We run a city's railway stations and public halls, whose hard floors are cleaned while passengers are still about.
We invite tenders for an autonomous floor cleaning robot that scrubs these floors and takes the dirty water up again.

1. Quantity: 100 machines a year, all of one build.
2. Clean a path at least 550 mm wide in one pass, with no unscrubbed strip inside it and no water left behind, also in bends.
3. Carry 40 litres of clean water, and take the used water back aboard.
4. Run at 24 V. One charge lasts three hours on our usual round, which is 60 per cent scrubbing, at a mean draw of 700 W. Our charging points give 24 V at up to 40 A.
5. Travel at 1 m/s or more on clear floor, and cross 6 per cent ramps fully loaded.
6. Pass openings 1.1 m wide, fit a lift car 1.4 m deep and turn round in a passage 1.6 m wide. Height at most 1.65 m, so that staff see over it.
7. Dry mass at most 165 kg. Two attendants must be able to push a dead machine away.
8. Stop before it touches a person or runs over a stair edge, on dry and wet floor, even if its navigation computer has failed. An emergency stop is required. IEC 63327 applies.
9. Work indoors at 5 to 30 °C, amid splashed water and detergent.
10. Attendants change the parts that wear on the floor, and clean the tanks, without tools. Our own workshop does other repairs, so bearings, fasteners and panel controls must have standard sizes that more than one maker sells.

**Design reasoning**

**What the halls ask of the machine**

I plan for 130 kg dry. Heavy plate and thick tank walls may bring it to about 147 kg, so I size the drive for 190 kg with water. A 6 per cent ramp then takes 190 × 9.81 × 0.06 = 112 N, and rolling at 3 per cent another 56 N. The other hard cases are a stop on a wet floor, a person leaning on the hood, and the squeegee caught on something.

**Two brushes that leave no stripe**

One disc for the whole path would be over 550 mm long as well as wide. Between the front caster's axis and the drive wheels there are only 385 mm. Two 320 mm discs fit there. They stand 316 mm apart, so their tufts overlap by 4 mm and scrub 636 mm. They turn against each other, so their drag doesn't steer the machine.

At work on level floor each disc carries about 150 N. With a friction of 0.4 at a mean radius of 125 mm it needs 7.5 N m; its gearmotor gives 11 N m at 200 rpm.

**Driving from the middle**

A steered, driven nose wheel loses to the brushes. A 170 mm wheel steers within an 85 mm radius, and at the back of that circle the discs leave 17 mm each side of the middle. I put two driven wheels on a 592 mm track, with a small caster in the notch between the discs and two sprung casters behind. The springs keep weight on the drive wheels where the floor is uneven.

The ramp needs 168 N × 0.085 m / 2 = 7.1 N m per wheel. Each 250 W motor with its 25:1 gearbox gives 14 N m, and 135 rpm is 1.2 m/s.

Each stainless shaft runs in two 6204 bearings in a turned aluminium housing. With up to 800 N on a wheel 46 mm outside the outer bearing, the 20 mm shaft sees 47 MPa, and about 90 MPa if the tyre also scrubs sideways with half that force.

The 2 N m brakes hold 2 × 25 / 0.085 = 588 N at each tread, so a dead machine would skid, not roll. One pull handle at the rear releases both.

**A deck that floats**

Four 190 mm links carry the deck as a parallelogram, so the brushes stay level as they lift 25 mm. The actuator pushes through a slotted sleeve with a spring. At work the deck can rise 18 mm and sink 30 mm, and presses with about 187 N of its own weight plus 110 N from the spring. Lifting needs about 190 N of the actuator's 750 N. I leave out a roll joint: on a cross-fall the 43 mm bristles take up the difference.

**A squeegee that trails through bends**

The squeegee is a curved bar, 914 mm over its rear blade, which reaches 139 mm past the brushes on each side. Its arm swings 35 degrees each way on a post under the chassis. A rigid lifting link would fight that swing. A 3 mm rope goes slack at work, and as it lifts it draws the arm back to the middle. I estimate 240 N of pull against the actuator's 750 N.

The bar also rolls 2 degrees each way with the floor. Pitch is set once and clamped, and two height wheels set how far the blade bends.

**Water that changes sides, not ends**

As the machine works, 40 kg of water moves from one tank to the other. With the tanks in line, 238 mm apart, the centre of mass would travel 40 × 238 / 190 = 50 mm lengthwise, and the front caster has little load to spare. Side by side, the shift runs across the wide track. The battery lies under the tanks, near the axle.

Both tanks come from one rotational mould, in HDPE with 8 mm walls. The fan's 13 kPa pulls on a 500 × 410 mm side with 2.7 kN, so the sides are ribbed. The float cage hangs 25 mm clear, because I expect the wall to draw in by 8 mm, and by 13 mm when warm. Sides 70 mm taller take 3.1 kN and draw in further, so the 25 mm is to be checked again.

**Stopping on a wet floor**

Only the drive wheels brake. With 440 N left on the pair and a friction of 0.3, a 147 kg machine slows at 0.9 m/s². From 1.2 m/s, with 0.1 s of delay, it needs 0.92 m; other loadings may take 1.1 m. Ballast, charger and taller tanks may add 18 kg and hardly any grip, which makes that (1.1 − 0.12) × 165 / 147 + 0.12 = 1.2 m, so the safety relay holds top speed to 1.1 m/s, which takes 1.03 m. Two sensors behind the visor therefore watch the floor 1.3 m ahead. Where they have not swept, speed is held to 0.5 m/s, and to 0.3 m/s in reverse. Down a ramp gravity leaves only 0.2 m/s² at 165 kg, and under 0.1 in the worst loading, so 1.1 m/s needs at least 3 m; the safety relay must hold ramps to 0.3 m/s, with a sensor that sees them ahead and a gyro-steadied slope switch while on them, since speeding up at 0.5 m/s² feels like a 5 per cent slope. Both, and the stop on a wet ramp, are to be tested.

Lidar, floor sensors, rear sonars and the sonar below each door act through a safety relay, not through the computer. The stop button drops two contactors in series.

**Current, heat and leads**

The battery holds 25.6 V × 100 Ah = 2560 Wh. Peaks are 50 A for the wheels, 50 A for the brushes, 20 A for the fan and 9 A for the rest: 129 A behind a 150 A fuse. The drivers sit in a closed box behind the visor with filtered air. Leads run aft under the battery tray, with loops at deck and lid. Hood and lid each come off at one plug.

**Shapes for a hundred a year**

- The frame is laser-cut and sawn S235, welded and powder coated. The 6 mm chassis plate weighs about 14 kg, but takes M6 threads directly.
- Deck, yoke and squeegee arm live in dirty water, so they are 304.
- The large covers are vacuum-formed ABS, 3.5 mm thick, trimmed on a router. The side panels' flanges have 3 degrees of draft.
- Small fittings that follow the covers' curves are sintered PA12, which needs no tools.

**Assembly and upkeep**

Wheels, deck, squeegee arm and plumbing go on the open chassis. The upper frame is bolted over them with eight screws, then come battery, side panels, tanks, electronics, hood and rear panel. Brushes and squeegee are last.

A brush hangs on six magnets and drops off an 18 mm hexagon, within the 25 mm of lift. Thumb screws hold the blades, and the rear blade can be turned to use four edges. Changing the battery is slow: hood, left side panel and a clamp must come off.

**Verdict on each need**

1. Volume: met; 100 a year is about two a week, so the one tank mould makes four tanks a week where it could make several a day, and no process needs more than simple tools.
2. Path: met with new brushes, 636 mm without a gap. The tufts lean out 14 mm over their 43 mm, so 6 mm of wear uses up the overlap. Either the discs must stand closer or the brushes be changed by then; which, is to be worked out. Water pick-up, straight and in bends: to be tested.
3. Clean water: to be tested. The tank holds about 40.4 litres to the brim, and a moulding that comes out slightly small uses up that margin. Used water: partly missed. The recovery tank's switch trips at about 34 litres, so it may need emptying first. Both tanks, frame and covers must grow 70 mm: 6 litres / 0.105 m² = 57 mm, plus moulding scatter; to be tested with the fan on, as it draws the walls in. The clean tank then holds about 48 litres, so it needs a fill mark at 40.
4. Three hours: met with a new battery only. With nine tenths of the charge used, 2560 × 0.9 / 700 = 3.3 h, but once a tenth of the capacity has aged away it is just under 3 h. A larger battery, or the age at which to change this one, is to be worked out. Scrubbing without a pause I expect 2.2 h. Charging: missed. The socket takes 40 A, but the points must reach about 29 V for this battery and give a pilot signal; 24 V can't fill it, so a step-up charger must go aboard, with its pilot drawn from the points' own 24 V to keep the empty socket dead, to be tested. Its place and cooling are to be worked out.
5. Speed: met, 1.1 m/s. Ramp: missed, though the torque is met; grip to be tested. The front caster's load is thin, about 12 N when reversing with the squeegee up. On a ramp the nose can lift, so the front beam needs ballast, its mass to be worked out.
6. Size: met. It is 915 mm wide, about 1.2 m long to the suction hose and 1.46 m high (1.53 m with taller tanks), and turns in about 1.4 m.
7. Mass: to be worked out. 147 kg leaves 18 kg for ballast, charger and taller tanks. With water that makes up to 205 kg, and the ramp then takes 7.7 of each wheel's 14 N m. Pushing: brakes release by hand; effort to be tested.
8. Stopping and IEC 63327: missed on ramps, where a stop from 1.1 m/s needs at least 3 m and the sensors see 1.3 m. How to see a ramp ahead, and at what slope the switch trips, are to be worked out. On level floor: to be tested. Without a sensor, the strip beside the doors would rely on low speed in a spin. Each side therefore has a sonar between wheel arch and door, on the safety relay and live in spins only, or a 1.1 m opening would stop the machine; whether one covers the whole strip is to be tested.
9. Heat and splash: to be tested. I expect about 15 °C above the hall in the electronics box.
10. Upkeep: partly met. Brushes and blades need no tools, but drive wheels and casters do. I ask the buyer: may the workshop, with its jack, change these? The tank necks open to 150 mm. Bearings are 6204, screws have ISO metric sizes, and most panel controls fit 22 mm holes. For the blades' shouldered thumb screws, the M19 door locks and the touch screen, a second maker is still to be found.

**Not yet in the model**

- For safety: ramp sensor, slope switch, nose ballast.
- For needs 3 and 4: taller tanks, fill mark, charger.

All hold up its release.

design.py (build123d, millimetres) builds the pieces and their assembly, and ends with product, the parts list, where each made piece names the folder of its shop programs. Its other words: bodies: what moves as one, the first standing still; joins: how the copies of a body hold; joints: a tree, each at 0 in the pose drawn; stops: copies that meet at the end of a range; loops: pins that close a linkage; couples: gears, screws, belts and cables; followers: pushed along until they touch; rolls: how it runs on the floor; springs: their two ends; cables: drawn only; order: each copy with the way it comes from, and how far; show: about six seconds of the product at work; along: threaded on before the wire is fixed; slings: cloth or cord fast to two bodies; carries: the load of its use; yearly: how many are made in a year; spec: the ratings, loads, sizes and flows of such a product; drives: what moves each axis; tools: tool points with their payload; unit: two parts of one bought reducer or screw; tolerances: datums, sizes and fits that matter, by piece. Part 1 of 6:

FILE: design.py
"""Autonomous floor scrubber. The nose points to -y, the left side to +x; the origin is on the floor under the drive axle."""

from functools import cache
from math import asin, atan2, cos, degrees, hypot, radians, sin, sqrt, tan

from build123d import *


SIDES = (1, -1)  # left, right
CLEAR = {3: 3.4, 4: 4.5, 5: 5.5, 6: 6.6, 8: 9, 10: 11}  # clearance holes, ISO 273
PITCH = {3: 0.5, 4: 0.7, 5: 0.8, 6: 1, 8: 1.25, 10: 1.5, 19: 1, 22: 1, 38: 2}
PLATE = 4  # steel plate of cheeks, links, lugs and tabs
WASHER_T = 1.6
BOND = 0.1  # glue line
OVERSIZE = 0.08  # of press fits in plastics
END_PLAY = 0.4  # at each side of a pivot
EDGE_BREAK = 0.3  # milled on the cut edges of chassis plate, mast, squeegee arm and carrier

# ---- Covers. Outlines are (y, z, corner radius).
WALL = 3.5
DRAFT = 3
SEAM_GAP = 1
HALF_WIDTH = 327
SIDE_CROWN_R, SIDE_CROWN_Y, SIDE_CROWN_Z = 6000, 80, 320  # each side is part of a sphere
PANEL_RIM_X, PANEL_EDGE_R = 270, 8
NOSE_Z = 125
REAR_Y, REAR_EDGE_R, REAR_LOW_Z = 370, 12, 185
REAR_SEAM_Y = 352
LID_Z = 833
PEAK = (232, 1012)  # where hood, lid and side panel meet
LID_SLOPE, LID_LIP = 36, 16
ARCH_R, ARCH_TOP = 89, 174
PANEL_OUTLINE = [
    (-497, NOSE_Z + 3, 14), (-459, 370, 1500), (-362, 784, 260), (20, 945, 2000), (*PEAK, 14),
    (REAR_SEAM_Y, PEAK[1] - (REAR_SEAM_Y - PEAK[0]) * tan(radians(LID_SLOPE)), 30),
    (REAR_SEAM_Y, REAR_LOW_Z, 20), (312, 160, 20), (290, 48, 20),
    (ARCH_R, 54, 14), (ARCH_R, ARCH_TOP, ARCH_R), (-ARCH_R, ARCH_TOP, ARCH_R), (-ARCH_R, 59, 14), (-132, 60, 20), (-182, 110, 20),
]
# Hood sections: crown y, crown z, seam y, seam z, rise of the crown, shoulder radius
HOOD_ROWS = [
    (-556, 26, -508, 22, 14, 34), (-548, 160, -492, 154, 15, 38), (-534, 295, -472, 286, 17, 44), (-513, 430, -448, 418, 21, 48),
    (-487, 565, -417, 550, 28, 56), (-453, 698, -381, 678, 36, 62), (-416, 800, -340, 757, 41, 72), (-362, 878, -294, 800, 39, 90),
    (-285, 937, -232, 836, 31, 98), (-165, 988, -120, 886, 22, 100), (-40, 1033, 0, 934, 17, 96), (90, 1072, 120, 978, 14, 88),
    (175, 1097, 202, 1004, 14, 82), (260, 1112, 284, 1026, 14, 76),
]
HOOD_LEAN, HOOD_SKIRT = 5, 40
HOOD_PULL = 39  # degrees above level at which the hood leaves its tool
# Visor border, as seen along the pull: half width, y and z on the hood, corner radius
VISOR_OUTLINE = [(198, -503, 458, 62), (190, -420, 775, 2000), (167, 86, 1071, 18)]
VISOR_BORDER, SEAL_WEB, SEAL_LIP = 16, 4, 2
VISOR_PULL = 44.25  # square to the chord of the pane
EYE_X, EYE_Z, EYE_W, EYE_H = 120, 635, 22, 146
EYE_LEDS, EYE_PITCH, EYE_COLUMNS = 10, 14, 10
EYE_BOARD, EYE_SCREWS, EYE_DEPTH = (30, 190), 164, 16
SLOT_W, SLOT_H, SLOT_Z, SLOT_FLOOR_Y = 310, 20, 238, -527
CAMERA, CAMERA_Z, CAMERA_PROUD, CAMERA_SCREWS = (124, 29, 26), 388, 7, 95
CAMERA_WINDOW = (134, 40)
SONAR_X, SONAR_Z, SIDE_SONAR_Y = 185, 286, -414
SPIN_SONAR = (0, 240)  # y, z: one on each side, between wheel arch and door, watches the strip beside the doors in a spin
SONAR_BEZEL, SONAR_PITCH, SONAR_HOLE, SONAR_CAN = (58, 30), 26, 20, 16
STOP_AT, STOP_DIMPLE_R, STOP_DIMPLE_DEPTH, STOP_DIMPLE_SLOPE = (273, -106), 21, 17, 28
DIMPLE_RIM_R, SCALLOP_RIM_R = 20, 12
PANEL_SWITCH_HOLE = 22.3  # IEC 60947-5-1
ARCH_SCOOP = (48, 132, 330, 12)  # y, z, radius, depth
DOOR_OUTLINE = [(-347, 284, 50), (-338, 402, 30), (-348, 426, 30), (-348, 496, 26), (-330, 522, 26), (-321, 638, 85), (-30, 717, 1500), (292, 772, 10), (292, 268, 10)]
DOOR_GAP, DOOR_RIM_R = 3, 7
LOCK_Y, LOCK_Z, LOCK_HOLE = -320, 463, 19
HOOD_TRIM = [
    (-600, 0), (-600, NOSE_Z - SEAM_GAP), (PANEL_OUTLINE[0][0] - 0.6, NOSE_Z - SEAM_GAP), *PANEL_OUTLINE[1:4], PEAK,
    (PEAK[0] + 150 * sin(radians(HOOD_PULL)), PEAK[1] + 150 * cos(radians(HOOD_PULL))), (400, 0),
]
TAIL_TRIM = [(100, PEAK[1] + (PEAK[0] - 100) * tan(radians(LID_SLOPE))), PANEL_OUTLINE[5], (REAR_SEAM_Y, 0), (100, 0)]
LID_HINGE_X, LID_HINGE_REACH, LID_HINGE_R, LID_OPENS = 255, 18, 6, 90
LID_HINGE_SCREWS = [s * LID_HINGE_X + u for s in SIDES for u in (-15, 15)]
LID_KNOBS = [(s * 258, 18) for s in SIDES]

# ---- Mast
MAST_Z, MAST_H, MAST_T, MAST_X = 1094, 348, 5, 7
MAST_FRONT_Y, MAST_BASE_W, MAST_TOP_W = 156, 48, 20
MAST_SCREWS = [(MAST_X + 25, y) for y in (174, 194)]
MAST_FOOT = (-62, 50, 152, 214)  # x from, x to, y from, y to
ANTENNA_AT, ANTENNA_H, LAMP_SOCKET_AT = (-39, 167), 142, (-8, 167)
LAMP_AT, LAMP_D, LAMP_H, LAMP_TILT = (0, 91, 1420), 68, 42, 15
LAMP_BOLT = (MAST_FRONT_Y + MAST_TOP_W / 2, MAST_Z + MAST_H - MAST_TOP_W / 2)

# ---- Chassis and upper frame
CHASSIS_Z, CHASSIS_T = 140, 6
CHASSIS_TOP = CHASSIS_Z + CHASSIS_T
TUBE, TUBE_WALL, RAIL_H, RAIL_WALL = 20, 1.5, 40, 2
FRAME_X = 255
BEAM_YS = (-495, 335)
RAIL_TOP = CHASSIS_TOP + RAIL_H
CHASSIS_OUTLINE = [(170, -531, 20), (268, -512, 10), (268, 349, 6)]
DECK_WINDOW = (241, -445, -198)  # half width, y from, y to
CHASSIS_WINDOW, BRAKE_SLOT, ROPE_HOLE = (400, 100, 15, 0, -122), (92, 20, 5), 60
SPILL_WINDOWS = [(90, 56, 10, s * 80, 290) for s in SIDES]  # under the shelf's notch: water that misses a neck falls through to the floor
FLOOR_SENSORS = [(s * x, y, s * turn) for x, y, turn in ((228, -468, 15), (150, 306, 103)) for s in SIDES]  # x, y, degrees from straight ahead
FLOOR_SENSOR_DIP = 25  # degrees below level: it watches the floor 270 mm away
# Two more look through the visor at the same dip, and see the floor 1300 mm ahead of the front caster; the longest wet stop from 1.1 m/s takes 1030 on level floor, but at least 3000 down a ramp
FAR_SENSOR_X, FAR_SENSOR_Z, FAR_SENSOR_SPLAY, FAR_SENSOR_DEPTH = 36, 610, 13, 34
FAR_SENSOR, FAR_SENSOR_SCREWS, FAR_SENSOR_EAR = (30, 20, 24), 39, 2
POST_YS, POST_SCREW_REACH = (-230, 265), 28
POST_SCREWS = [(s * FRAME_X, y + v * POST_SCREW_REACH) for s in SIDES for y in POST_YS for v in SIDES]
SHELF_RAIL_Z, TOP_RAIL_Z, LIFT_BAR_Z, BOX_BAR_Z = 385, 796, 480, 785
SHELF_BAR_Y, PACKER_H = -110, 10  # the packer on this cross tube gives the tanks their fall
HOOP_Y, HOOP_Z = 218, 990
CROSS_TUBES = [(SHELF_BAR_Y, SHELF_RAIL_Z), (POST_YS[1], SHELF_RAIL_Z), (POST_YS[0], LIFT_BAR_Z), (POST_YS[0], BOX_BAR_Z), (HOOP_Y, HOOP_Z)]
VENT_HOLE = 4  # lets air out of tubes that are welded shut
BOSS_D, BOSS_L, TAB_BOSS_L = 14, 15, 8
COVER_HOLE = 8  # leaves the covers room to grow
REAR_TAB_ZS, REAR_TAB_X = (230, 740), 284

# ---- Cover fixings
LEDGE_X, LEDGE_R = FRAME_X + TUBE / 2 + BOSS_L + WALL, 6  # floor of the door recess
HATCH_OUTLINE = [(-278, 325, 25), (-278, 600, 25), (232, 725, 25), (232, 290, 25)]
PANEL_SCREWS = [(POST_YS[0], 304), (POST_YS[0], 636), (POST_YS[1], 296), (POST_YS[1], 705)]
CAM_SLOT, CAM_DEPTH = (26, 58, 6, LOCK_Y + 2, LOCK_Z - 15), 34.6
HINGE_Y, HINGE_ZS, HINGE_DEPTH, KNUCKLE_R, KNUCKLE_L = 280, (350, 670), 7.5, 3.6, 16
HINGE_SCREWS = [(244, z) for z in (440, 600)]
DOOR_BUFFER = (-302, 385)
DOOR_OPENS = 90
STAY_ENDS, STAY_D, STAY_LOW_Z = [(80, 707), (30, 655)], 3, 518  # on the panel and on the door; taut when the door stands open
ROOF_SCREWS = [(s * 130, -42) for s in SIDES]  # on the slope
MAST_FOOT_SCREWS, MAST_PLATE_T = [(-50, -54), (32, -54), (-24, -74)], 3
MAST_LEAD_HOLES, LEAD_HOLE = [(ANTENNA_AT[0], -91), (LAMP_SOCKET_AT[0], -91)], 16
NOSE_SCREWS = [(s * 120, -520) for s in SIDES]
SEAM_X, SEAM_PEGS, SEAM_SCREW = 280, [(1, 150), (2, 270)], (2, 200)  # on a panel's flange: a corner of its outline, and how far on from it
PEG_D, PEG_HOLE, SEAM_HOLE, SEAM_TAB_L = 8, 8.5, 6, 76
SCREEN_WINDOW, SCREEN_V = (170, 100), 70
LID_SWITCHES = {"key": (-135, SCREEN_V), "reset": (-185, SCREEN_V)}
# Two housings on the rear beam stand out through notches in the rear panel, so that no lead ties the panel to the frame
POD_XS, POD_Y, POD_TOP, POD_FALL, POD_SPLAY, POD_GAP = (140, 260), 406, 310, 8, 25, 2.5
POD_SCREW_XS, POD_SCREW_Z, POD_FOOT = (160, 240), 170, (30, 36, BOSS_L + 4)
POD_SWITCH_Z, POD_SONAR_X = 224, 185
REAR_SWITCHES = {"isolator": -212, "charger": -165, "release": 212}  # x
VENT, VENTS = (90, 8), [(x, z + 18 * k) for x, z in ((-80, 215), (80, 215), (0, 770)) for k in range(3)]  # cooling air comes in below and leaves above
COOLER, COOLER_T, COOLER_BORE, COOLER_SCREWS, FILTER_T = 60, 25, 56, 50, 6  # 60 mm fans
LID_COOLERS = [(s * 110, 872) for s in SIDES]  # x, z; they draw 50 m3/h out of the covers, and with it the suction motor's heat

# ---- Traction. Stations along the axle are measured from the middle.
WHEEL_D, WHEEL_W, TREAD, TRACK = 170, 50, 14, 592
AXLE_Z = WHEEL_D / 2
SHAFT_D, COLLAR_D = 20, 25
BEARING_D, BEARING_W, BEARING_GAP = 47, 14, 13  # 6204
CHEEK_X, CHEEK_R = 208, 55  # inner face and half width
INNER_BEARING_X = CHEEK_X + 2 * PLATE
COLLAR_X = INNER_BEARING_X + 2 * BEARING_W + BEARING_GAP
HUB_X, HUB_L = TRACK / 2 - WHEEL_W / 2 + 1, 40
SHAFT_X = (172, HUB_X + HUB_L - 1)
HOUSING_D, HOUSING_L, HOUSING_PILOT, HOUSING_THROAT = 60, 57, 52, 42
FLANGE_D, FLANGE_T, FLANGE_PCD = 100, 8, 80
BORE_GROOVE, SHAFT_GROOVE = (49.5, 1.85), (19, 1.3)  # DIN 472 and DIN 471: diameter, width
KEY_W, KEY_L, KEY_SUNK, KEYWAY_TOP = 6, 22, 3.5, 12.8  # DIN 6885
KEYED_BORE = SHAFT_D + 0.04
KEY_XS = (189, HUB_X + HUB_L / 2)
END_WASHER_T = 3
BRAKE_LEVER_X, BRAKE_LEVER, RELEASE_STROKE = 33, 77, 16  # one cable draws both levers together
# Casters: plate, screw, screw pitch, height, wheel diameter, wheel width, trail
FRONT_CASTER, FRONT_CASTER_Y = (56, 5, 42, 70, 50, 20, 20), -470
REAR_CASTER, REAR_CASTER_AT = (66, 6, 50, CHASSIS_Z, 63, 25, 22), (212, 268)  # as far aft as the swinging arm allows
CASTER_PLATE_T = 3
CASTER_PIVOT, CASTER_SWING = (-30, 44), (-3, 27)  # of a rear caster's sprung arm: its wheel drops 3 mm and rises 25
CASTER_SPRING_X, CASTER_SPRING_ZS, CASTER_SPRING_D, CASTER_SPRING_WIRE = 32, (44, 124), 22, 3.2

# ---- Brush deck, raised as it stands
DECK_RAISED = 25
ACTUATOR_SHUT, ACTUATOR_STROKE = 165, 60  # between the eyes; each lift runs from end switch to end switch
BRUSH_D, BRUSH_DISC_D, BRISTLE_H, BRUSH_DISC_T, TUFTS = 320, 294, 43, 18, 90
BRUSH_OVERLAP = 4  # the tufts run into each other, so that no stripe is left between the tracks
BRUSH_X, BRUSH_Y = (BRUSH_D - BRUSH_OVERLAP) / 2, -310
DISC_Z = DECK_RAISED + BRISTLE_H
BRUSH_SOCKET, BRUSH_HEX, BRUSH_HUB_D, BRUSH_HUB_L = 41.4, 40.5, 80, 28
HEX_LEAD, HEX_LEAD_ANGLE = 10, 30  # a pyramid centres and turns the brush; the flats above it are too short to jam
MAGNET, MAGNET_R, MAGNETS = (10, 4), 32, 6
CATCH_RING = (52, 76, 1.5, BRUSH_DISC_T - 1.5)
BRUSH_COVER_D, BRUSH_COVER_H, BRUSH_COVER_T = 280, 14, 2.5
DECK_Z, DECK_T, DECK_SIZE = 102, 6, (460, 144)
DECK_TOP = DECK_Z + DECK_T
BRUSH_MOTOR_PCD, BRUSH_PILOT, NOZZLE_REACH = 100, 50, 72
LINK_L, LINK_W, LINK_ZS, LINK_FRONT_Y = 190, 24, (125, 165), -460
LINK_REAR_Y = LINK_FRONT_Y + LINK_L
TOWER_X, TOWER_T, TOWER_YS = 40, 3, (-325, -250)
TOWER_SCREWS = [(s * 20, y) for s in SIDES for y in (-312, -290)]
PIN_D, PIN_HOLE, BUSH_D, BUSH_FLANGE = 10, 10.2, 12, 1
BUSH_PLAY = 0.13  # a bush's bore over its nominal size
CLIP_GROOVE, PIN_END = (8, 1.05), 4  # DIN 6799
LINK_X = TOWER_X + END_PLAY + BUSH_FLANGE
LINK_GRIP = 2 * (LINK_X + PLATE) + 0.6
SLEEVE_D, ROD_D, SLEEVE_FLOOR, SLEEVE_TOP, DECK_FLOAT = 30, 20, 12, 125, 48  # at work the deck can rise 18 mm and sink 30
SPRING_D, SPRING_WIRE, SPRING_COILS, SPRING_FREE, SPRING_FITTED = 18.5, 2, 14, 105, 85
ROD_EYE = 10
SLEEVE_PIN = SLEEVE_FLOOR + SPRING_FITTED + ROD_EYE
LUG_REACH, LUG_DROP, LUG_X = 40, 28, 11
CLEVIS_GRIP = SLEEVE_D + 0.6
DECK_EYE_Z = LIFT_BAR_Z - TUBE / 2 - LUG_DROP
DECK_LIFT_OUT = DECK_EYE_Z - LINK_ZS[1] - SLEEVE_PIN - ACTUATOR_SHUT
TEE_AT, TEE_FOOT = (-70, -258), 4.5

# ---- Squeegee, as it lies at work; it stands raised by SQUEEGEE_RAISED about the yoke's pin
SQUEEGEE_RAISED, SWING, SQUEEGEE_PITCH, SQUEEGEE_ROLL = 3, 35, 3, 2
YOKE_PIN, YOKE_X, YOKE_Z, YOKE_YS = (70, 118), 80, 96, (56, 175)
YOKE_LUG_X = YOKE_X + BUSH_FLANGE + END_PLAY
YOKE_GRIP = 2 * (YOKE_LUG_X + PLATE) + 0.6
ROPE_D, ROPE_Y, ROPE_EYE_Z, SQUEEGEE_EYE_Z = 3, POST_YS[1] - LUG_REACH, 174, SHELF_RAIL_Z - TUBE / 2 - LUG_DROP
ROPE_ANCHOR_Y = 215  # on the arm, behind its swing: the rope draws it to the middle as it lifts
THIMBLE_D, THIMBLE_W = 20, 5  # at the foot of its groove
FAIRLEAD_D, FAIRLEAD_BORE, FAIRLEAD_RIM, ROPE_STOP_H = 22, 9, 3, 14
SQUEEGEE_LIFT_OUT = SQUEEGEE_EYE_Z - ROPE_EYE_Z - ACTUATOR_SHUT
GUIDE_SCREWS = [(s * 16, ROPE_Y + 54) for s in SIDES]
SWING_Y, SWING_POST_L, SWING_FLANGE, SWING_HUB_D = 115, 40, 44, 32
SWING_BUSH_D, SWING_BUSH_FLANGE = 23, 1.5
SWING_HUB_L = SWING_POST_L - 2 * SWING_BUSH_FLANGE - 0.3
ARM, ARM_Z, ARM_YS = (40, 25, 2), 75.5, (90, 444)
PITCH_Y, PITCH_CLAMP_Y = 430, 380
FORK_X = ARM[0] / 2 + END_PLAY  # the clamp bolt, 79 mm from the web, draws the lugs onto the arm
ROLL_Y, ROCKER_L, ROCKER_W, ROCKER_TOP = 499, 2 * TOWER_X, 120, 16  # the rocker takes the same pin as the deck's links
BUFFER, BUFFER_REACH, STOP_PIN_D = (20, 30), 68, 14
BUFFER_ANGLE = radians(SWING) + asin((ARM[0] + BUFFER[0]) / 2 / BUFFER_REACH)
BUFFERS = [(s * BUFFER_REACH * sin(BUFFER_ANGLE), SWING_Y + BUFFER_REACH * cos(BUFFER_ANGLE)) for s in SIDES]
BAR_Y, BAR_R, BAR_W, BAR_H, BAR_Z, BAR_ANGLE = 576, 609, 45, 30, 25, 43.5
BAR_TOP = BAR_Z + BAR_H
BLADE_T, FRONT_BLADE_ZS, REAR_BLADE_H, REAR_BLADE_ANGLE = 4, (1, BAR_TOP), 68, 46
BLADE_NOTCHES, BLADE_NOTCH = [1.5 * k for k in range(-20, 21)], (4, 4)
BLADE_PRESS = 3  # by which the rear blade is bent once the height wheels carry; their nuts set it 6 mm either way
SKIRT_ANGLE, SKIRT_TOP = 32, 22  # beyond this angle the front blade is cut back, and a lip runs across to the rear blade
END_LIP_W, END_LIP_H, END_GAP = 12, 20, 5
STRAP_T, STRAP_ZS = 1.5, (24, 44)
STRAP_EDGE_R = 0.5  # the straps are handled at each change of blades, so they are of round-edged strip
BLADE_BOLTS, BLADE_BOLT_Z = range(-42, 43, 12), REAR_BLADE_H / 2  # the rear blade can be turned to use all four edges
BLADE_SHOULDER, BLADE_THREAD, BLADE_DRILL = (8, 5), 12, 16  # a thumb screw's shoulder seats on the bar and limits the squeeze
SUCTION_BORE, HOSE_BORE, HOSE_D, HOSE_STUB_L = 32, 38, 44, 45
KNOB_ANGLE, ROLLER_ANGLE = 24, 40
BRACKET_H, HEIGHT_WHEEL, HEIGHT_WHEEL_REACH, BRACKET_PEG = 47, (50, 20), 85, 14
HEIGHT_FORK_W, HEIGHT_STEM_ZS, HEIGHT_NUT, BRACKET_WEB_ZS = 24.6, (31, 73), (30, 8), (16, 24)
ROLLER_D, ROLLER_H, ROLLER_BORE, ROLLER_POST_H = 115, 22, 16, 44

# ---- Battery, tanks and plumbing
BATTERY, BATTERY_Y, MAT_T = (440, 260, 170), -56, 3
TRAY_W, TRAY_T, TRAY_LIP = BATTERY[1] + 6, 2, 25  # it lies on the rails, so the battery slides out sideways
BATTERY_Z = RAIL_TOP + TRAY_T + MAT_T
CLAMP_X, CLAMP_T = BATTERY[0] / 2 + 0.3, 3
PAD_T, PAD_GAP, TANK_PAD_T = 4, 3, 19  # the tanks' pads take up the 4 mm by which a moulding strays
BATTERY_SCREWS = [(s * 236, BATTERY_Y + v * 18) for s in SIDES for v in SIDES]
TERMINAL_XS, TERMINAL_H = (-99, -168, 146), 140  # plus, minus and CAN, on the rear face
TANK, TANK_WALL, TANK_R, TANK_CORNER = (236, 500, 410), 8, 12, 26
TANK_X, TANK_Y = 119, 90
TANK_RIBS, TANK_RIB_R, TANK_RIB_DEPTH = (105, 205, 305), 40, 7
TANK_CHAMFER = 36  # of the rear corners; the exhaust hose runs down between the two tanks
TANK_FALL = degrees(atan2(PACKER_H, POST_YS[1] - SHELF_BAR_Y))  # of the floor, toward the sump
FLOOR_WAVE = 0.3  # a moulded floor rests on its high spots
SUMP, SUMP_CORNER = (90, 56, 59), 20  # it hangs behind the frame, and the drain leaves from its foot
SHELF_T, SHELF_LIP, SHELF_PLAY, SHELF_NOTCH = 2, 22, (3, 6), (180, 270)  # play at each side and end; half width and front of the notch
TANK_Z = SHELF_RAIL_Z + TUBE / 2 + SHELF_T
TANK_TOP = TANK_Z + TANK[2]
NECK_Y, NECK_BORE, NECK_D, NECK_FLANGE, NECK_H = 228, 160, 170, 178, 22
CAP_SEAL_T, CAP_GAP, BASKET_DEPTH = 5, 3.5, 85
DRAIN_Z, DRAIN_LEAN, DRAIN_RISE, DRAIN_CLIP = 373, 10, 442, 380  # stowed, a hose's mouth lies above the tank's roof
INLET_Z, RISER_Y, RISER_TOP = 690, NECK_Y + 48, TANK_TOP + 5  # the riser ends 43 mm above the level that shuts the float
OUTLET_AT, OUTLET_HOLE, WATER_Y, WATER_Z, WATER_HOSE = (170, 205), 16, 120, 168, (10, 14)
STRAINER_Z, STRAINER_EARS, VALVE_Y = 340, 20, 175  # in the left door's opening
BOWL_THREAD, BOWL_THREAD_L, HANDLE_SCREW_L = 38, 10, 10
SPIGOT_L, OUTLET_L, BEAD_L, HOSE_SEAT, OUTLET_SEAT = 60, 34, 6, 18, 12
BREATHER = 3
LEVEL_HOLE, LEVEL_ZS = 22, (446, 740)
FAN_X, FAN_Y, FAN_HOLE, FAN_LUG_R, FAN_LUG_START, ISOLATOR = 86, 55, 80, 86, 60, (16, 20)  # the float cage hangs clear of the tank's side, which the suction draws in
FAN_TURN = 15  # its outlet points between the necks
FAN_OUTLET, EXHAUST_Y, EXHAUST_Z = (115, -48, 12), 342, 225
FLOAT_R, FLOAT_SEAT_R, FLOAT_SEAT_Z, FLOAT_PLAY, RIB_PLAY = 30, 22, -2, 3, 0.8
CAGE_D, CAGE_DEPTH, CAGE_WALL, CAGE_GROOVE = 90, 140, 2, (72, 4)
FLOAT_DROP = CAGE_DEPTH - CAGE_WALL - FLOAT_R
FLOAT_RISE = round(FLOAT_DROP + FLOAT_SEAT_Z - sqrt(FLOAT_R**2 - FLOAT_SEAT_R**2), 1)
FAN_PLATE_Y, FAN_PLATE_Z, FAN_PLATE_T, HOLD_DOWN_T = 45, TOP_RAIL_Z + TUBE / 2 + BOSS_L, 8, 3
HOLD_DOWN_YS = (FAN_PLATE_Y - 70, FAN_PLATE_Y + 70)
LIGHTENING_X, LIGHTENING_HOLE = 200, 86  # in the fan plate
PUMP_X, SOLENOID_X, FUSE_AT = 60, -70, (-75, 215)
FUSE_H, FUSE_PITCH, STUD_L = 30, 48, 16
PLUMBING_SCREWS = [*((SOLENOID_X, WATER_Y + v * 34) for v in SIDES), *((PUMP_X + v * 36, WATER_Y + v * 30) for v in SIDES), *((FUSE_AT[0], FUSE_AT[1] + v * 26) for v in SIDES)]
DRAIN_CLIPS = [(s * (TANK_X + DRAIN_CLIP * sin(radians(DRAIN_LEAN))), DRAIN_Z + DRAIN_CLIP * cos(radians(DRAIN_LEAN))) for s in SIDES]
REAR_HOLES = [
    *((s * REAR_TAB_X, z, COVER_HOLE) for s in SIDES for z in REAR_TAB_ZS),
    *((x, LID_Z - LID_HINGE_REACH, CLEAR[5]) for x in LID_HINGE_SCREWS),
    *((x, z, CLEAR[5]) for x, z in DRAIN_CLIPS),
    *((x, z, HOSE_D + 8) for x, z in ((TANK_X, DRAIN_Z), (-TANK_X, DRAIN_Z), (-TANK_X, INLET_Z))),
    (0, EXHAUST_Z, HOSE_D + 2),
]

# ---- Electronics box behind the visor. Places are (x, z).
BOX, BOX_T, BOX_Z = (400, 342, 105), 2, 634  # deep enough for the computer's plugs and the bends of their leads
BOX_Y = POST_YS[0] - TUBE / 2 - BOSS_L
BOX_SCREWS = [(s * 150, z) for s in SIDES for z in (LIFT_BAR_Z, BOX_BAR_Z)]
BOX_FLANGE, BOX_LID_REACH, BOX_LID_PITCH = 20, 12.5, 145
GASKET_T, GASKET_SLEEVE_D = 2, 8  # sleeves on the cover's screws locate the gasket and limit its squeeze
BOX_COOLERS, BOX_COOLER_DEPTH = [(1, 540), (-1, 740)], 55  # side, z: filtered air goes in low on the left and out high on the right
GROMMET_HOLE, GROMMET_DEPTH = 36, 36
GROMMETS = [(-170, -1), (-110, -1), (-55, -1), (60, -1), (115, -1), (170, -1), (-5, 1), (160, 1), (-160, 1)]  # x, bottom or top wall
BACK_GROMMETS = [(-170, 528), (-122, 528)]  # for the leads from the power plate
UNIT_FOOT = 3
CLINCH_HOLE = 5.4  # for M4 self-clinching nuts
SAFETY_PLUGS = [
    "supply", "pre-charge in", "contactor 1", "contactor 2", "charger", "right aft sonar", "right flank sonar",
    "right rear floor", "right front floor", "left front floor", "left rear floor", "left aft sonar", "left flank sonar", "release",
    "brush enable", "pre-charge out", "enable", "speed", "key", "reset", "stop",
    "right far floor", "left far floor", "computer", "watchdog", "lidar", "lidar field", "side sonars",
]
PLUG_ROW = 14  # terminals in one row at most
UNITS = {  # x, z, width over the feet, height, depth, terminals
    "Computer": (105, 715, 170, 100, 46, 9), "Traction driver": (-105, 730, 160, 80, 34, 12),
    "Left brush driver": (-55, 650, 80, 50, 28, 6), "Right brush driver": (-145, 650, 80, 50, 28, 6),
    "Safety relay": (-100, 585, 170, 40, 44, len(SAFETY_PLUGS)), "Fan relay": (-45, 530, 54, 30, 30, 3),
    "Converter": (30, 515, 76, 36, 22, 5), "Inertial unit": (150, 515, 60, 30, 16, 1),
}
BOARD, BOARD_AT, BOARD_HOLES, BOARD_T, STANDOFF_L = (150, 100), (105, 598), (140, 90), 1.6, 10
BOARD_PLUGS = {  # from the board's middle
    **{name: (u, -41) for name, u in (("supply", -57), ("deck lift", -38), ("squeegee lift", -17), ("pump", 12), ("valve", 26), ("lamp", 40), ("fan relay", 54))},
    **{name: (u, 41) for name, u in (("CAN", -57), ("battery", -44), ("left eye", -28), ("right eye", -14), *((f"sonar {k + 1}", 12 + 15 * k) for k in range(4)))},
    **{name: (67, v) for name, v in (("clean level", 18), ("waste level", 0), ("watchdog", -18))},
    "logic": (-68, 22),
}
EYE_PLUG = -72
GRIP_Y, GRIP_Z, GRIP_T = -216, RAIL_TOP + 10, 12
LANES = {  # x and diameter of the leads that come down through the cable grip
    **{f"{hand} {lead}": (side * x, 4) for hand, side in zip(("left", "right"), SIDES) for lead, x in (("aft sonar", 158), ("flank sonar", 170), ("rear floor", 194))},
    **{f"{hand} {lead}": (side * x, d) for hand, side in zip(("left", "right"), SIDES) for lead, x, d in (("motor", 71, 8), ("brake", 43, 4), ("encoder", 20, 4))},
    "pump": (110, 5), "valve": (122, 4), "squeegee lift": (134, 5), "battery": (146, 4),
    "charger": (-182, 4), "release": (182, 4),
}
HOOD_SOCKET_Z, HOOD_SOCKET_SCREWS = 935, 64  # on the left hoop post, under the lid; the lid's own socket is on the right one

# ---- Fuses and contactors on a plate behind the right door
POWER_PLATE_X, POWER_PLATE_YS, POWER_PLATE_H, POWER_Z = -249, (-190, 226), 82, 440
POWER_UNITS = {"Fuse block": (-95, 180), "Contactor 1": (122, 76), "Contactor 2": (40, 76), "Charge relay": (192, 54)}  # y, width over the feet
FUSE_STUDS, CONTACTOR_STUDS = {"drive": -50, "live": 0, "minus": 50}, (-15, 15)
FUSE_WAYS = ["charger", "traction", "left brush", "right brush", "fan", "board", "converter", "logic", "safety", "pre-charge"]


# ======================================================================== Shared geometry
UP = (Align.CENTER, Align.CENTER, Align.MIN)
DOWN = (Align.CENTER, Align.CENTER, Align.MAX)
CUT = Mode.SUBTRACT
KEEP = Mode.INTERSECT
X, Y, Z = Vector(1, 0, 0), Vector(0, 1, 0), Vector(0, 0, 1)


def outline(corners, grow=0.0):
    """A face through corners (u, v) or (u, v, radius), grown all round by grow."""
    points = [Vector(c[0], c[1]) for c in corners]
    turn = 1 if sum(a.cross(b).Z for a, b in zip(points, points[1:] + points[:1])) > 0 else -1
    runs = []
    for k, corner in enumerate(corners):
        a, b = (points[k] - points[k - 1]).normalized(), (points[(k + 1) % len(points)] - points[k]).normalized()
        tip = points[k] + (a + b).cross(Z) * (turn * grow / (1 + a.dot(b)))
        r = corner[2] + grow * (1 if a.cross(b).Z * turn > 0 else -1) if len(corner) > 2 and corner[2] else 0
        half = radians(a.get_angle(b)) / 2
        runs.append([tip - a * r * tan(half), tip + (b - a).normalized() * r * (1 / cos(half) - 1), tip + b * r * tan(half)] if r > 0 else [tip])
    edges = []
    for before, run in zip(runs[-1:] + runs, runs):
        if (run[0] - before[-1]).length > 1e-6:
            edges.append(Edge.make_line(before[-1], run[0]))
        if len(run) == 3:
            edges.append(Edge.make_three_point_arc(*run))
    face = Face(Wire(edges))
    return face if face.normal_at().Z > 0 else -face


def symmetric(half):
    """The corners of one half, followed by their mirror images."""
    return [*half, *((-c[0], *c[1:]) for c in reversed(half))]


def prism(face, plane, start, end):
    """A face laid on a plane and drawn out between two heights above it."""
    return Solid.extrude(face.moved(plane.offset(start).location), plane.z_dir * (end - start))


def block(x0, x1, y0, y1, z0, z1):
    return Solid.make_box(abs(x1 - x0), abs(y1 - y0), abs(z1 - z0), Plane((min(x0, x1), min(y0, y1), min(z0, z1))))


def rod(d, start, end):
    way = Vector(end) - Vector(start)
    return Solid.make_cylinder(d / 2, way.length, Plane(origin=start, z_dir=way))


def turned(profile):
    """A body of revolution about z, from corners (radius, z) or (radius, z, corner radius)."""
    return Solid.revolve(outline(profile).moved(Plane.XZ.location), 360, Axis.Z)


def oblong(w, h, r, u=0, v=0):
    return outline([(u - w / 2, v - h / 2, r), (u + w / 2, v - h / 2, r), (u + w / 2, v + h / 2, r), (u - w / 2, v + h / 2, r)])


def at(point, way=Z, across=None):
    """The place whose z axis points along way, and whose x axis lies nearest to across."""
    way = Vector(way).normalized()
    across = Vector(across) if across is not None else Y if abs(way.X) > 0.8 else X
    return Plane(origin=point, x_dir=across - way * across.dot(way), z_dir=way).location


def spot(place, x=0, y=0, z=0):
    """A point of a piece, where it lies in the product."""
    return (place * Pos(x, y, z)).position


def heading(place, way=Z):
    return spot(place, *way) - place.position


def side_x(y, z, inset=0.0):
    return HALF_WIDTH - SIDE_CROWN_R + sqrt((SIDE_CROWN_R - inset) ** 2 - (y - SIDE_CROWN_Y) ** 2 - (z - SIDE_CROWN_Z) ** 2)


def on_side(side, y, z):
    """The place on a side's outer face, with z pointing out."""
    x = side_x(y, z)
    return at((side * x, y, z), (side * (x - HALF_WIDTH + SIDE_CROWN_R), y - SIDE_CROWN_Y, z - SIDE_CROWN_Z))


def on_seam(side, corner, along, draft=DRAFT):
    """A place on the flange of a side panel, under the hood: z points out of the flange, x to the side."""
    start, end = (Vector(0, *c[:2]) for c in PANEL_OUTLINE[corner : corner + 2])
    way = (end - start).normalized()
    out = X.cross(way)
    point = start + way * along + X * side * SEAM_X - out * (SEAM_X - PANEL_RIM_X) * tan(radians(DRAFT))
    return at(point, out + X * side * tan(radians(draft)), X * side)


@cache
def side_body(inset=0.0, side=1):
    """All that lies inside one crowned side."""
    reach = 1000
    crown = [Vector(side * side_x(SIDE_CROWN_Y, SIDE_CROWN_Z - r, inset), SIDE_CROWN_Y, SIDE_CROWN_Z - r) for r in (-reach, 0, reach)]
    centre = Vector(side * (HALF_WIDTH - SIDE_CROWN_R), SIDE_CROWN_Y, SIDE_CROWN_Z)
    back = [crown[2], crown[2] - X * side * 700, crown[0] - X * side * 700, crown[0]]
    section = Face(Wire([Edge.make_three_point_arc(*crown), *(Edge.make_line(a, b) for a, b in zip(back, back[1:]))]))
    return Solid.revolve(section.rotate(Axis(centre, Z), -9), 18, Axis(centre, Z))


def hood_section(crown_y, crown_z, seam_y, seam_z, rise, shoulder, inset):
    """Crown, two shoulders and two leaning skirts, square to the hood's run."""
    up = Vector(0, crown_y - seam_y, crown_z - seam_z)
    half, lean = side_x(seam_y, seam_z), radians(HOOD_LEAN)
    crown_r = half**2 / (2 * rise)
    hub, out, along = Vector(0, up.length - crown_r), Vector(cos(lean), sin(lean)), Vector(-sin(lean), cos(lean))
    foot = Vector(half, 0) - out * shoulder - hub
    centre = hub + foot + along * (sqrt((crown_r - shoulder) ** 2 - foot.dot(out) ** 2) - foot.dot(along))
    top = (centre - hub).normalized()
    right = [Vector(half, 0) - out * inset - along * (HOOD_SKIRT + inset), *(centre + v.normalized() * (shoulder - inset) for v in (out, out + top, top))]
    left = [Vector(-p.X, p.Y) for p in right]
    wire = Wire([
        Edge.make_line(right[0], right[1]), Edge.make_three_point_arc(*right[1:]),
        Edge.make_three_point_arc(right[3], (0, up.length - inset), left[3]),
        Edge.make_three_point_arc(*left[:0:-1]), Edge.make_line(left[1], left[0]), Edge.make_line(left[0], right[0]),
    ])
    return wire.moved(Plane(origin=(0, seam_y, seam_z), x_dir=X, z_dir=X.cross(up)).location)


@cache
def hood_body(inset=0.0):
    return Solid.make_loft([hood_section(*row, inset) for row in HOOD_ROWS])


def on_hood(start, way, inset=0.0):
    """The place where a line from outside meets the hood, with z pointing out."""
    point, normal = min(hood_body(inset).find_intersection_points(Axis(start, way)), key=lambda hit: (hit[0] - Vector(start)).length)
    return at(point, normal)


PULL = Vector(0, -cos(radians(HOOD_PULL)), sin(radians(HOOD_PULL)))
PULL_PLANE = Plane(origin=(0, 0, 0), x_dir=X, z_dir=PULL)
SLOPE_UP = Vector(0, sin(radians(LID_SLOPE)), cos(radians(LID_SLOPE)))
SLOPE = Plane(origin=Vector(0, *PEAK) + SLOPE_UP * LID_LIP, x_dir=X, z_dir=SLOPE_UP)  # outer face of the lid; its y runs down to the rear
PANE_PLANE = Plane.XY.rotated((90 - VISOR_PULL, 0, 0))
VISOR_CORNERS, PANE_CORNERS = (symmetric([(x, Vector(0, y, z).dot(plane.y_dir), r) for x, y, z, r in VISOR_OUTLINE]) for plane in (PULL_PLANE, PANE_PLANE))
STOP_PLACE = on_hood((*STOP_AT, 1200), -Z) * Pos(0, 0, -STOP_DIMPLE_DEPTH)
CAMERA_PLACE = on_hood((0, -700, CAMERA_Z), Y)
EYE_PLACES = [on_hood((s * EYE_X, -700, EYE_Z), Y) for s in SIDES]
FAR_SENSOR_PLACES = [
    Pos(on_hood((s * FAR_SENSOR_X, -700, FAR_SENSOR_Z), Y).position) * Rot(0, 0, s * FAR_SENSOR_SPLAY) * Rot(90 + FLOOR_SENSOR_DIP, 0, 0) * Pos(0, 0, -FAR_SENSOR_DEPTH)
    for s in SIDES
]
POD_CORNER_X = POD_XS[1] - (POD_Y - REAR_Y) * tan(radians(POD_SPLAY))
REAR_PLACES = {name: at((x, POD_Y, POD_SWITCH_Z), Y) for name, x in REAR_SWITCHES.items()}
REAR_SONAR_PLACES = [  # aft and flank, on each side
    at(point, way) for s in SIDES for point, way in (
        ((s * POD_SONAR_X, POD_Y, SONAR_Z), Y), ((s * (POD_XS[1] + POD_CORNER_X) / 2, (REAR_Y + POD_Y) / 2, SONAR_Z), (s, tan(radians(POD_SPLAY)), 0)),
    )
]
LID_PLACES = {name: SLOPE.location * Pos(*p) for name, p in LID_SWITCHES.items()}
SONAR_PLACES = [*(on_hood((s * SONAR_X, -700, SONAR_Z), Y) for s in SIDES), *(on_side(s, SIDE_SONAR_Y, SONAR_Z) for s in SIDES)]
SPIN_SONAR_PLACES = [on_side(s, *SPIN_SONAR) for s in SIDES]
LOCK_PLACES = [on_side(s, LOCK_Y, LOCK_Z) for s in SIDES]
HINGE_ENDS = [[Vector(s * (side_x(HINGE_Y, z) - HINGE_DEPTH), HINGE_Y, z) for z in HINGE_ZS] for s in SIDES]
HINGE_PLACES = [at(low, high - low) for low, high in HINGE_ENDS]
HINGE_L = (HINGE_ENDS[0][1] - HINGE_ENDS[0][0]).length
AXLES = [at((0, 0, AXLE_Z), X * s) for s in SIDES]
BRUSHES = [Pos(s * BRUSH_X, BRUSH_Y) for s in SIDES]
CASTERS = [Pos(0, FRONT_CASTER_Y), *(Pos(s * REAR_CASTER_AT[0], REAR_CASTER_AT[1]) for s in SIDES)]
RAISED = Pos(0, *YOKE_PIN) * Rot(SQUEEGEE_RAISED, 0, 0) * Pos(0, -YOKE_PIN[0], -YOKE_PIN[1])
BAR_CENTRE = RAISED * Pos(0, BAR_Y - BAR_R)
BOX_PLACE = at((0, BOX_Y, BOX_Z), -Y)
FAN_PLACE = Pos(-FAN_X, FAN_Y, FAN_PLATE_Z + FAN_PLATE_T + ISOLATOR[1]) * Rot(0, 0, 90 - FAN_TURN)
SHELF_EDGE_Y = POST_YS[1] + TUBE / 2
SHELF_PLACE = Pos(0, SHELF_EDGE_Y, TANK_Z - SHELF_T) * Rot(-TANK_FALL, 0, 0) * Pos(0, TANK_Y - SHELF_EDGE_Y)
STRAINER_PLACE = Pos(FRAME_X, WATER_Y, STRAINER_Z)
HOOD_SOCKET, LID_SOCKET = (at((s * (FRAME_X - TUBE / 2 - TAB_BOSS_L), HOOP_Y, HOOD_SOCKET_Z), X * -s, Z) for s in SIDES)
POWER_PLACES = {name: at((POWER_PLATE_X, y, POWER_Z), -X, -Y) for name, (y, _) in POWER_UNITS.items()}
POWER_SCREWS = [POWER_PLACES[name] * Pos(s * (w / 2 - 5), 0) for name, (_, w) in POWER_UNITS.items() for s in SIDES]


def ring_of(radius, count, start=0):
    return [(radius * cos(radians(start + 360 * k / count)), radius * sin(radians(start + 360 * k / count))) for k in range(count)]


def square_of(w, h=None):
    return [(u * w / 2, v * (h or w) / 2) for u in SIDES for v in SIDES]


def on_arc(angle, out=0.0, z=0.0):
    """A place on the squeegee's arc, with y pointing away from its centre."""
    return Rot(0, 0, -angle) * Pos(0, BAR_R + out, z)


def in_box(x, z, depth=0.0):
    """A place on the inside of the electronics box's back."""
    return BOX_PLACE * Pos(x, z - BOX_Z, BOX_T + depth)


def bent(points, t):
    """The section of a bent sheet: one skin runs through points, the metal lies to its left, the inside radius is t."""
    points = [Vector(p) for p in points]
    ways = [(b - a).normalized() for a, b in zip(points, points[1:])]
    skin, other = [], []
    for p, a, b in zip(points, ways[:1] + ways, ways + ways[-1:]):
        q, turn = p + Z.cross(a + b) * (t / (1 + a.dot(b))), a.cross(b).Z
        radii = (0, 0) if abs(turn) < 1e-9 else (2 * t, t) if turn > 0 else (t, 2 * t)
        skin.append((p.X, p.Y, radii[0]))
        other.append((q.X, q.Y, radii[1]))
    return outline(skin + other[::-1])


def folded_tray(w, l, h, t):
    """A sheet with four sides folded up; w, l and h are outside sizes."""
    with BuildPart() as tray:
        for plane, across, along in ((Plane.XZ, w, l), (Plane.YZ, l, w)):
            reach = along / 2 - 2 * t - 1
            add(prism(bent([(-across / 2, h), (-across / 2, 0), (across / 2, 0), (across / 2, h)], t), plane, -reach, reach))
            for s in SIDES:
                add(prism(oblong(t, h - 2 * t - 1, 0, s * (across - t) / 2, (h + 2 * t + 1) / 2), plane, t + 0.3 - along / 2, along / 2 - t - 0.3))
    return tray.part


def flat_piece(face, t, holes=(), windows=()):
    """A flat piece with round holes (x, y, diameter) and other openings."""
    with BuildPart() as piece:
        with BuildSketch():
            add(face)
            for d in {hole[2] for hole in holes}:
                with Locations(*(hole[:2] for hole in holes if hole[2] == d)):
                    Circle(d / 2, mode=CUT)
            for window in windows:
                add(window, mode=CUT)
        extrude(amount=t)
    return piece.part


def round_piece(profile):
    with BuildPart() as piece:
        with BuildSketch(Plane.XZ):
            add(outline(profile))
        revolve(axis=Axis.Z)
    return piece.part


def ring_profile(bore, d, length, edge=0.0, z=0.0):
    a, b = bore / 2, d / 2
    corners = [(a + edge, 0), (b - edge, 0), (b, edge), (b, length - edge), (b - edge, length), (a + edge, length), (a, length - edge), (a, edge)]
    return [(r, z + h) for r, h in (corners if edge else corners[::2])]


def bent_hose(corners, radius, bore, d):
    """A hose through corners, which are rounded to a radius."""
    points, edges, here = [Vector(p) for p in corners], [], Vector(corners[0])
    for before, corner, after in zip(points, points[1:], points[2:]):
        a, b = (corner - before).normalized(), (after - corner).normalized()
        half = radians(a.get_angle(b)) / 2
        start, end = corner - a * radius * tan(half), corner + b * radius * tan(half)
        edges += [Edge.make_line(here, start), Edge.make_tangent_arc(start, a, end)]
        here = end
    with BuildPart() as hose:
        with BuildSketch(Plane(points[0], z_dir=points[1] - points[0])):
            Circle(d / 2)
            Circle(bore / 2, mode=CUT)
        sweep(path=Wire([*edges, Edge.make_line(here, points[-1])]))
    return hose.part


def box_tube(w, h, wall, length, holes=(), vent=True):
    """A length of box tube along z, with holes (z, diameter, axis) through both walls."""
    with BuildPart() as tube:
        with BuildSketch():
            RectangleRounded(w, h, wall + 1)
            RectangleRounded(w - 2 * wall, h - 2 * wall, 1, mode=CUT)
        extrude(amount=length)
        for z, d, way in holes:
            add(rod(d, Z * z - way * 30, Z * z + way * 30), mode=CUT)
        if vent:
            add(rod(VENT_HOLE, (0, 0, length / 2 + 60), (w, 0, length / 2 + 60)), mode=CUT)
    return tube.part


# ======================================================================== Covers
def visor_prism(grow):
    return prism(outline(VISOR_CORNERS, grow), PULL_PLANE, 560, 900)


def pane_outline():
    return outline(PANE_CORNERS, -(SEAL_WEB + VISOR_BORDER) / 2)


def pane_prism(face):
    return prism(face, PANE_PLANE, 560, 900)


def eye_slot(place):
    """The slot for a lens is cut in the same direction as the pane's edge."""
    skew, middle = radians(heading(place).get_angle(PANE_PLANE.z_dir)), PANE_PLANE.to_local_coords(spot(place, z=-WALL / 2))
    return oblong(EYE_W + 2 * BOND, EYE_H * cos(skew) + WALL * sin(skew) + 1.5, 5, middle.X, middle.Y)


@cache
def hood_form(inset):
    """The hood as formed, before it is trimmed: its outside, or a face that lies inset under it."""
    with BuildPart() as form:
        add(hood_body(inset))
        split(bisect_by=SLOPE.offset(-inset), keep=Keep.BOTTOM)
        arch = form.faces().sort_by(Axis(SLOPE.origin, SLOPE_UP))[-1].edges()
        fillet(arch.sort_by(Axis.Z)[1:], REAR_EDGE_R - inset)
        # Scallop that lets the lidar see to the sides
        low, high = SLOT_Z - SLOT_H / 2 - 5, SLOT_Z + SLOT_H / 2 + 5
        scallop = [(SLOT_FLOOR_Y - 40, low - 30), (SLOT_FLOOR_Y, low, 5), (SLOT_FLOOR_Y, high, 7), (SLOT_FLOOR_Y - 40, high + 42)]
        add(prism(outline(scallop, inset), Plane.YZ, -400, 400), mode=CUT)
        # Dimple for the stop button
        slope = radians(STOP_DIMPLE_SLOPE)
        floor_r = STOP_DIMPLE_R + inset * tan(slope / 2)
        dimple = [(0, -inset), (floor_r, -inset, 10 + inset), (floor_r + 30 / tan(slope), 30 - inset), (0, 30 - inset)]
        add(turned(dimple).moved(STOP_PLACE), mode=CUT)
        # Both blend into the hood's face
        in_scallop = lambda f: f.geom_type != GeomType.BSPLINE and abs(f.center().Z - SLOT_Z) < 3 * SLOT_H
        for hollow, r in ((in_scallop, SCALLOP_RIM_R), (GeomType.CONE, DIMPLE_RIM_R)):
            skin = form.faces().filter_by(GeomType.BSPLINE).edges()
            fillet(form.faces().filter_by(hollow).edges().filter_by(lambda e: e in skin), r - inset)
    return form.part


def make_hood():
    with BuildPart() as hood:
        add(hood_form(0))
        add(hood_form(WALL), mode=CUT)
        add(prism(outline(HOOD_TRIM, SEAM_GAP), Plane.YZ, -400, 400), mode=CUT)
        add(visor_prism((SEAL_WEB - VISOR_BORDER) / 2), mode=CUT)
        add(prism(oblong(SLOT_W, SLOT_H, 5, 0, SLOT_Z), Plane.XZ, 500, 600), mode=CUT)
        add(prism(oblong(*CAMERA_WINDOW, CAMERA_WINDOW[1] / 2, 0, CAMERA_Z), Plane.XZ, 480, 600), mode=CUT)
        with Locations(*SONAR_PLACES[:2]), GridLocations(SONAR_PITCH, 0, 2, 1):
            Cylinder(SONAR_HOLE / 2, 16, mode=CUT)
        with Locations(STOP_PLACE):
            Cylinder(PANEL_SWITCH_HOLE / 2, 16, mode=CUT)
        with Locations(SLOPE), Locations(*ROOF_SCREWS):
            Cylinder(COVER_HOLE / 2, 12, mode=CUT)
        with Locations(SLOPE), Locations(*MAST_FOOT_SCREWS):
            Cylinder(CLEAR[5] / 2, 12, mode=CUT)
        with Locations(SLOPE), Locations(*MAST_LEAD_HOLES):
            Cylinder(LEAD_HOLE / 2, 12, mode=CUT)
    return hood.part


def hood_layer(outer, inner, within):
    """A layer between two depths under the hood's face."""
    return (hood_body(outer) & within) - hood_body(inner)

def make_visor():
    with BuildPart() as visor:
        add(hood_layer(0, WALL, pane_prism(pane_outline())))
        for place in EYE_PLACES:
            add(pane_prism(eye_slot(place)), mode=CUT)
    return visor.part


def make_visor_seal():
    """H-section glazing rubber."""
    with BuildPart() as seal:
        add(hood_layer(-SEAL_LIP / 2, WALL + SEAL_LIP / 2, visor_prism((SEAL_WEB - VISOR_BORDER) / 2)) - pane_prism(pane_outline()))
        for depth in (-SEAL_LIP, WALL):
            add(hood_layer(depth, depth + SEAL_LIP, visor_prism(0)) - visor_prism(-VISOR_BORDER))
    return seal.part


def drafted(corners, grow, x0, x1, lean):
    """A side outline drawn out from x0 to x1; it widens outward (lean 1) or narrows (-1) by the draft."""
    ends = [(x0, grow), (x1, grow + lean * (x1 - x0) * tan(radians(DRAFT)))]
    return Solid.make_loft([outline(corners, g).outer_wire().moved(Plane.YZ.offset(x).location) for x, g in ends], ruled=True)


@cache
def panel_form(inset, past=0.0):
    """The left side panel as formed; it runs past its rim by past."""
    with BuildPart() as form:
        add(drafted(PANEL_OUTLINE, past * tan(radians(DRAFT)) - inset, PANEL_RIM_X - past, HALF_WIDTH + 5, -1))
        add(side_body(inset), mode=KEEP)
        fillet(form.faces().filter_by(GeomType.SPHERE).edges(), PANEL_EDGE_R - inset)
        # Door recess with a rolled rim
        recess = drafted(DOOR_OUTLINE, DOOR_GAP + 0.95 * inset, LEDGE_X - inset, HALF_WIDTH + 5, 1)
        add(recess.fillet(LEDGE_R + inset, recess.edges().group_by(Axis.X)[0]), mode=CUT)
        fillet(form.faces().filter_by(GeomType.SPHERE)[0].inner_wires()[0].edges(), DOOR_RIM_R - inset)
        # Scoop behind the wheel arch
        y, z, r, depth = ARCH_SCOOP
        with Locations(spot(on_side(1, y, z), z=r - depth)):
            Sphere(r + inset, mode=CUT)
    return form.part


def seam_holes(side):
    """Holes (place, diameter) in a panel's flange: for the hood's pegs, the way the hood comes on, and for the screw."""
    return [*((at(on_seam(side, *peg).position, PULL), PEG_HOLE) for peg in SEAM_PEGS), (on_seam(side, *SEAM_SCREW), SEAM_HOLE)]


@cache
def make_left_panel():
    with BuildPart() as panel:
        add(panel_form(0))
        add(panel_form(WALL, 1), mode=CUT)
        with BuildSketch(Plane.YZ.offset(LEDGE_X + 1)):
            add(outline(HATCH_OUTLINE))
            add(oblong(*CAM_SLOT))
            with Locations(*PANEL_SCREWS):
                Circle(COVER_HOLE / 2)
            with Locations(*HINGE_SCREWS, STAY_ENDS[0]):
                Circle(CLEAR[5] / 2)
        extrude(amount=-WALL - 2, mode=CUT)
        with Locations(SPIN_SONAR_PLACES[0]):
            Cylinder(PANEL_SWITCH_HOLE / 2, 16, mode=CUT)
        with Locations(SONAR_PLACES[2]), GridLocations(SONAR_PITCH, 0, 2, 1):
            Cylinder(SONAR_HOLE / 2, 16, mode=CUT)
        for place, d in seam_holes(1):
            with Locations(place):
                Cylinder(d / 2, 16, mode=CUT)
    return panel.part


def mirrored(left):
    with BuildPart() as right:
        add(left)
        mirror(about=Plane.YZ, mode=Mode.REPLACE)
    return right.part


def make_right_panel():
    return mirrored(make_left_panel())


@cache
def make_left_door():
    with BuildPart() as door:
        with BuildSketch(Plane.YZ.offset(LEDGE_X)):
            add(outline(DOOR_OUTLINE))
        extrude(amount=HALF_WIDTH - LEDGE_X + 5)
        add(side_body(0), mode=KEEP)
        add(side_body(WALL), mode=CUT)
        with Locations(LOCK_PLACES[0]):
            Cylinder(LOCK_HOLE / 2 + 0.1, 16, mode=CUT)
    return door.part


def make_right_door():
    return mirrored(make_left_door())


@cache
def tail_form(inset):
    """Rear face and sloping top between the two crowned sides; lid and rear panel are cut from it."""
    top = SLOPE.from_local_coords((0, -140))
    knee = top.Z - (REAR_Y - top.Y) * tan(radians(LID_SLOPE))
    with BuildPart() as form:
        add(prism(outline([(top.Y, top.Z), (REAR_Y, knee, 46), (REAR_Y, 100), (top.Y, 100)], -inset), Plane.YZ, -340, 340))
        for side in SIDES:
            add(side_body(inset, side), mode=KEEP)
        fillet(form.faces().filter_by(GeomType.SPHERE).edges().filter_by(lambda e: e.center().Y > top.Y + 10 and e.center().Z > 120), REAR_EDGE_R - inset)
    return form.part


def make_lid():
    with BuildPart() as lid:
        add(tail_form(0))
        add(tail_form(WALL), mode=CUT)
        add(prism(outline(TAIL_TRIM, SEAM_GAP), Plane.YZ, -400, 400), mode=CUT)
        split(bisect_by=Plane.XY.offset(LID_Z + SEAM_GAP))
        split(bisect_by=Plane(SLOPE.origin, z_dir=SLOPE.y_dir).offset(2 * SEAM_GAP))
        with BuildSketch(SLOPE):  # screen and switches
            add(oblong(*SCREEN_WINDOW, 5, 0, SCREEN_V))
            with Locations(*LID_KNOBS):
                Circle(CLEAR[5] / 2)
            with Locations(*LID_SWITCHES.values()):
                Circle(PANEL_SWITCH_HOLE / 2)
        extrude(amount=-WALL, mode=CUT)
        with BuildSketch(Plane.XZ.offset(-REAR_Y)):
            with Locations(*[(x, LID_Z + LID_HINGE_REACH) for x in LID_HINGE_SCREWS]):
                Circle(CLEAR[5] / 2)
            with Locations(*LID_COOLERS):
                Circle(COOLER_BORE / 2)
                with GridLocations(COOLER_SCREWS, COOLER_SCREWS, 2, 2):
                    Circle(CLEAR[4] / 2)
        extrude(amount=WALL, mode=CUT)
    return lid.part


POD_NOTCHES = [oblong(POD_XS[1] - POD_XS[0] + 2 * POD_GAP, 2 * (POD_TOP + POD_FALL / 2 + POD_GAP - REAR_LOW_Z), 4, s * sum(POD_XS) / 2, REAR_LOW_Z) for s in SIDES]
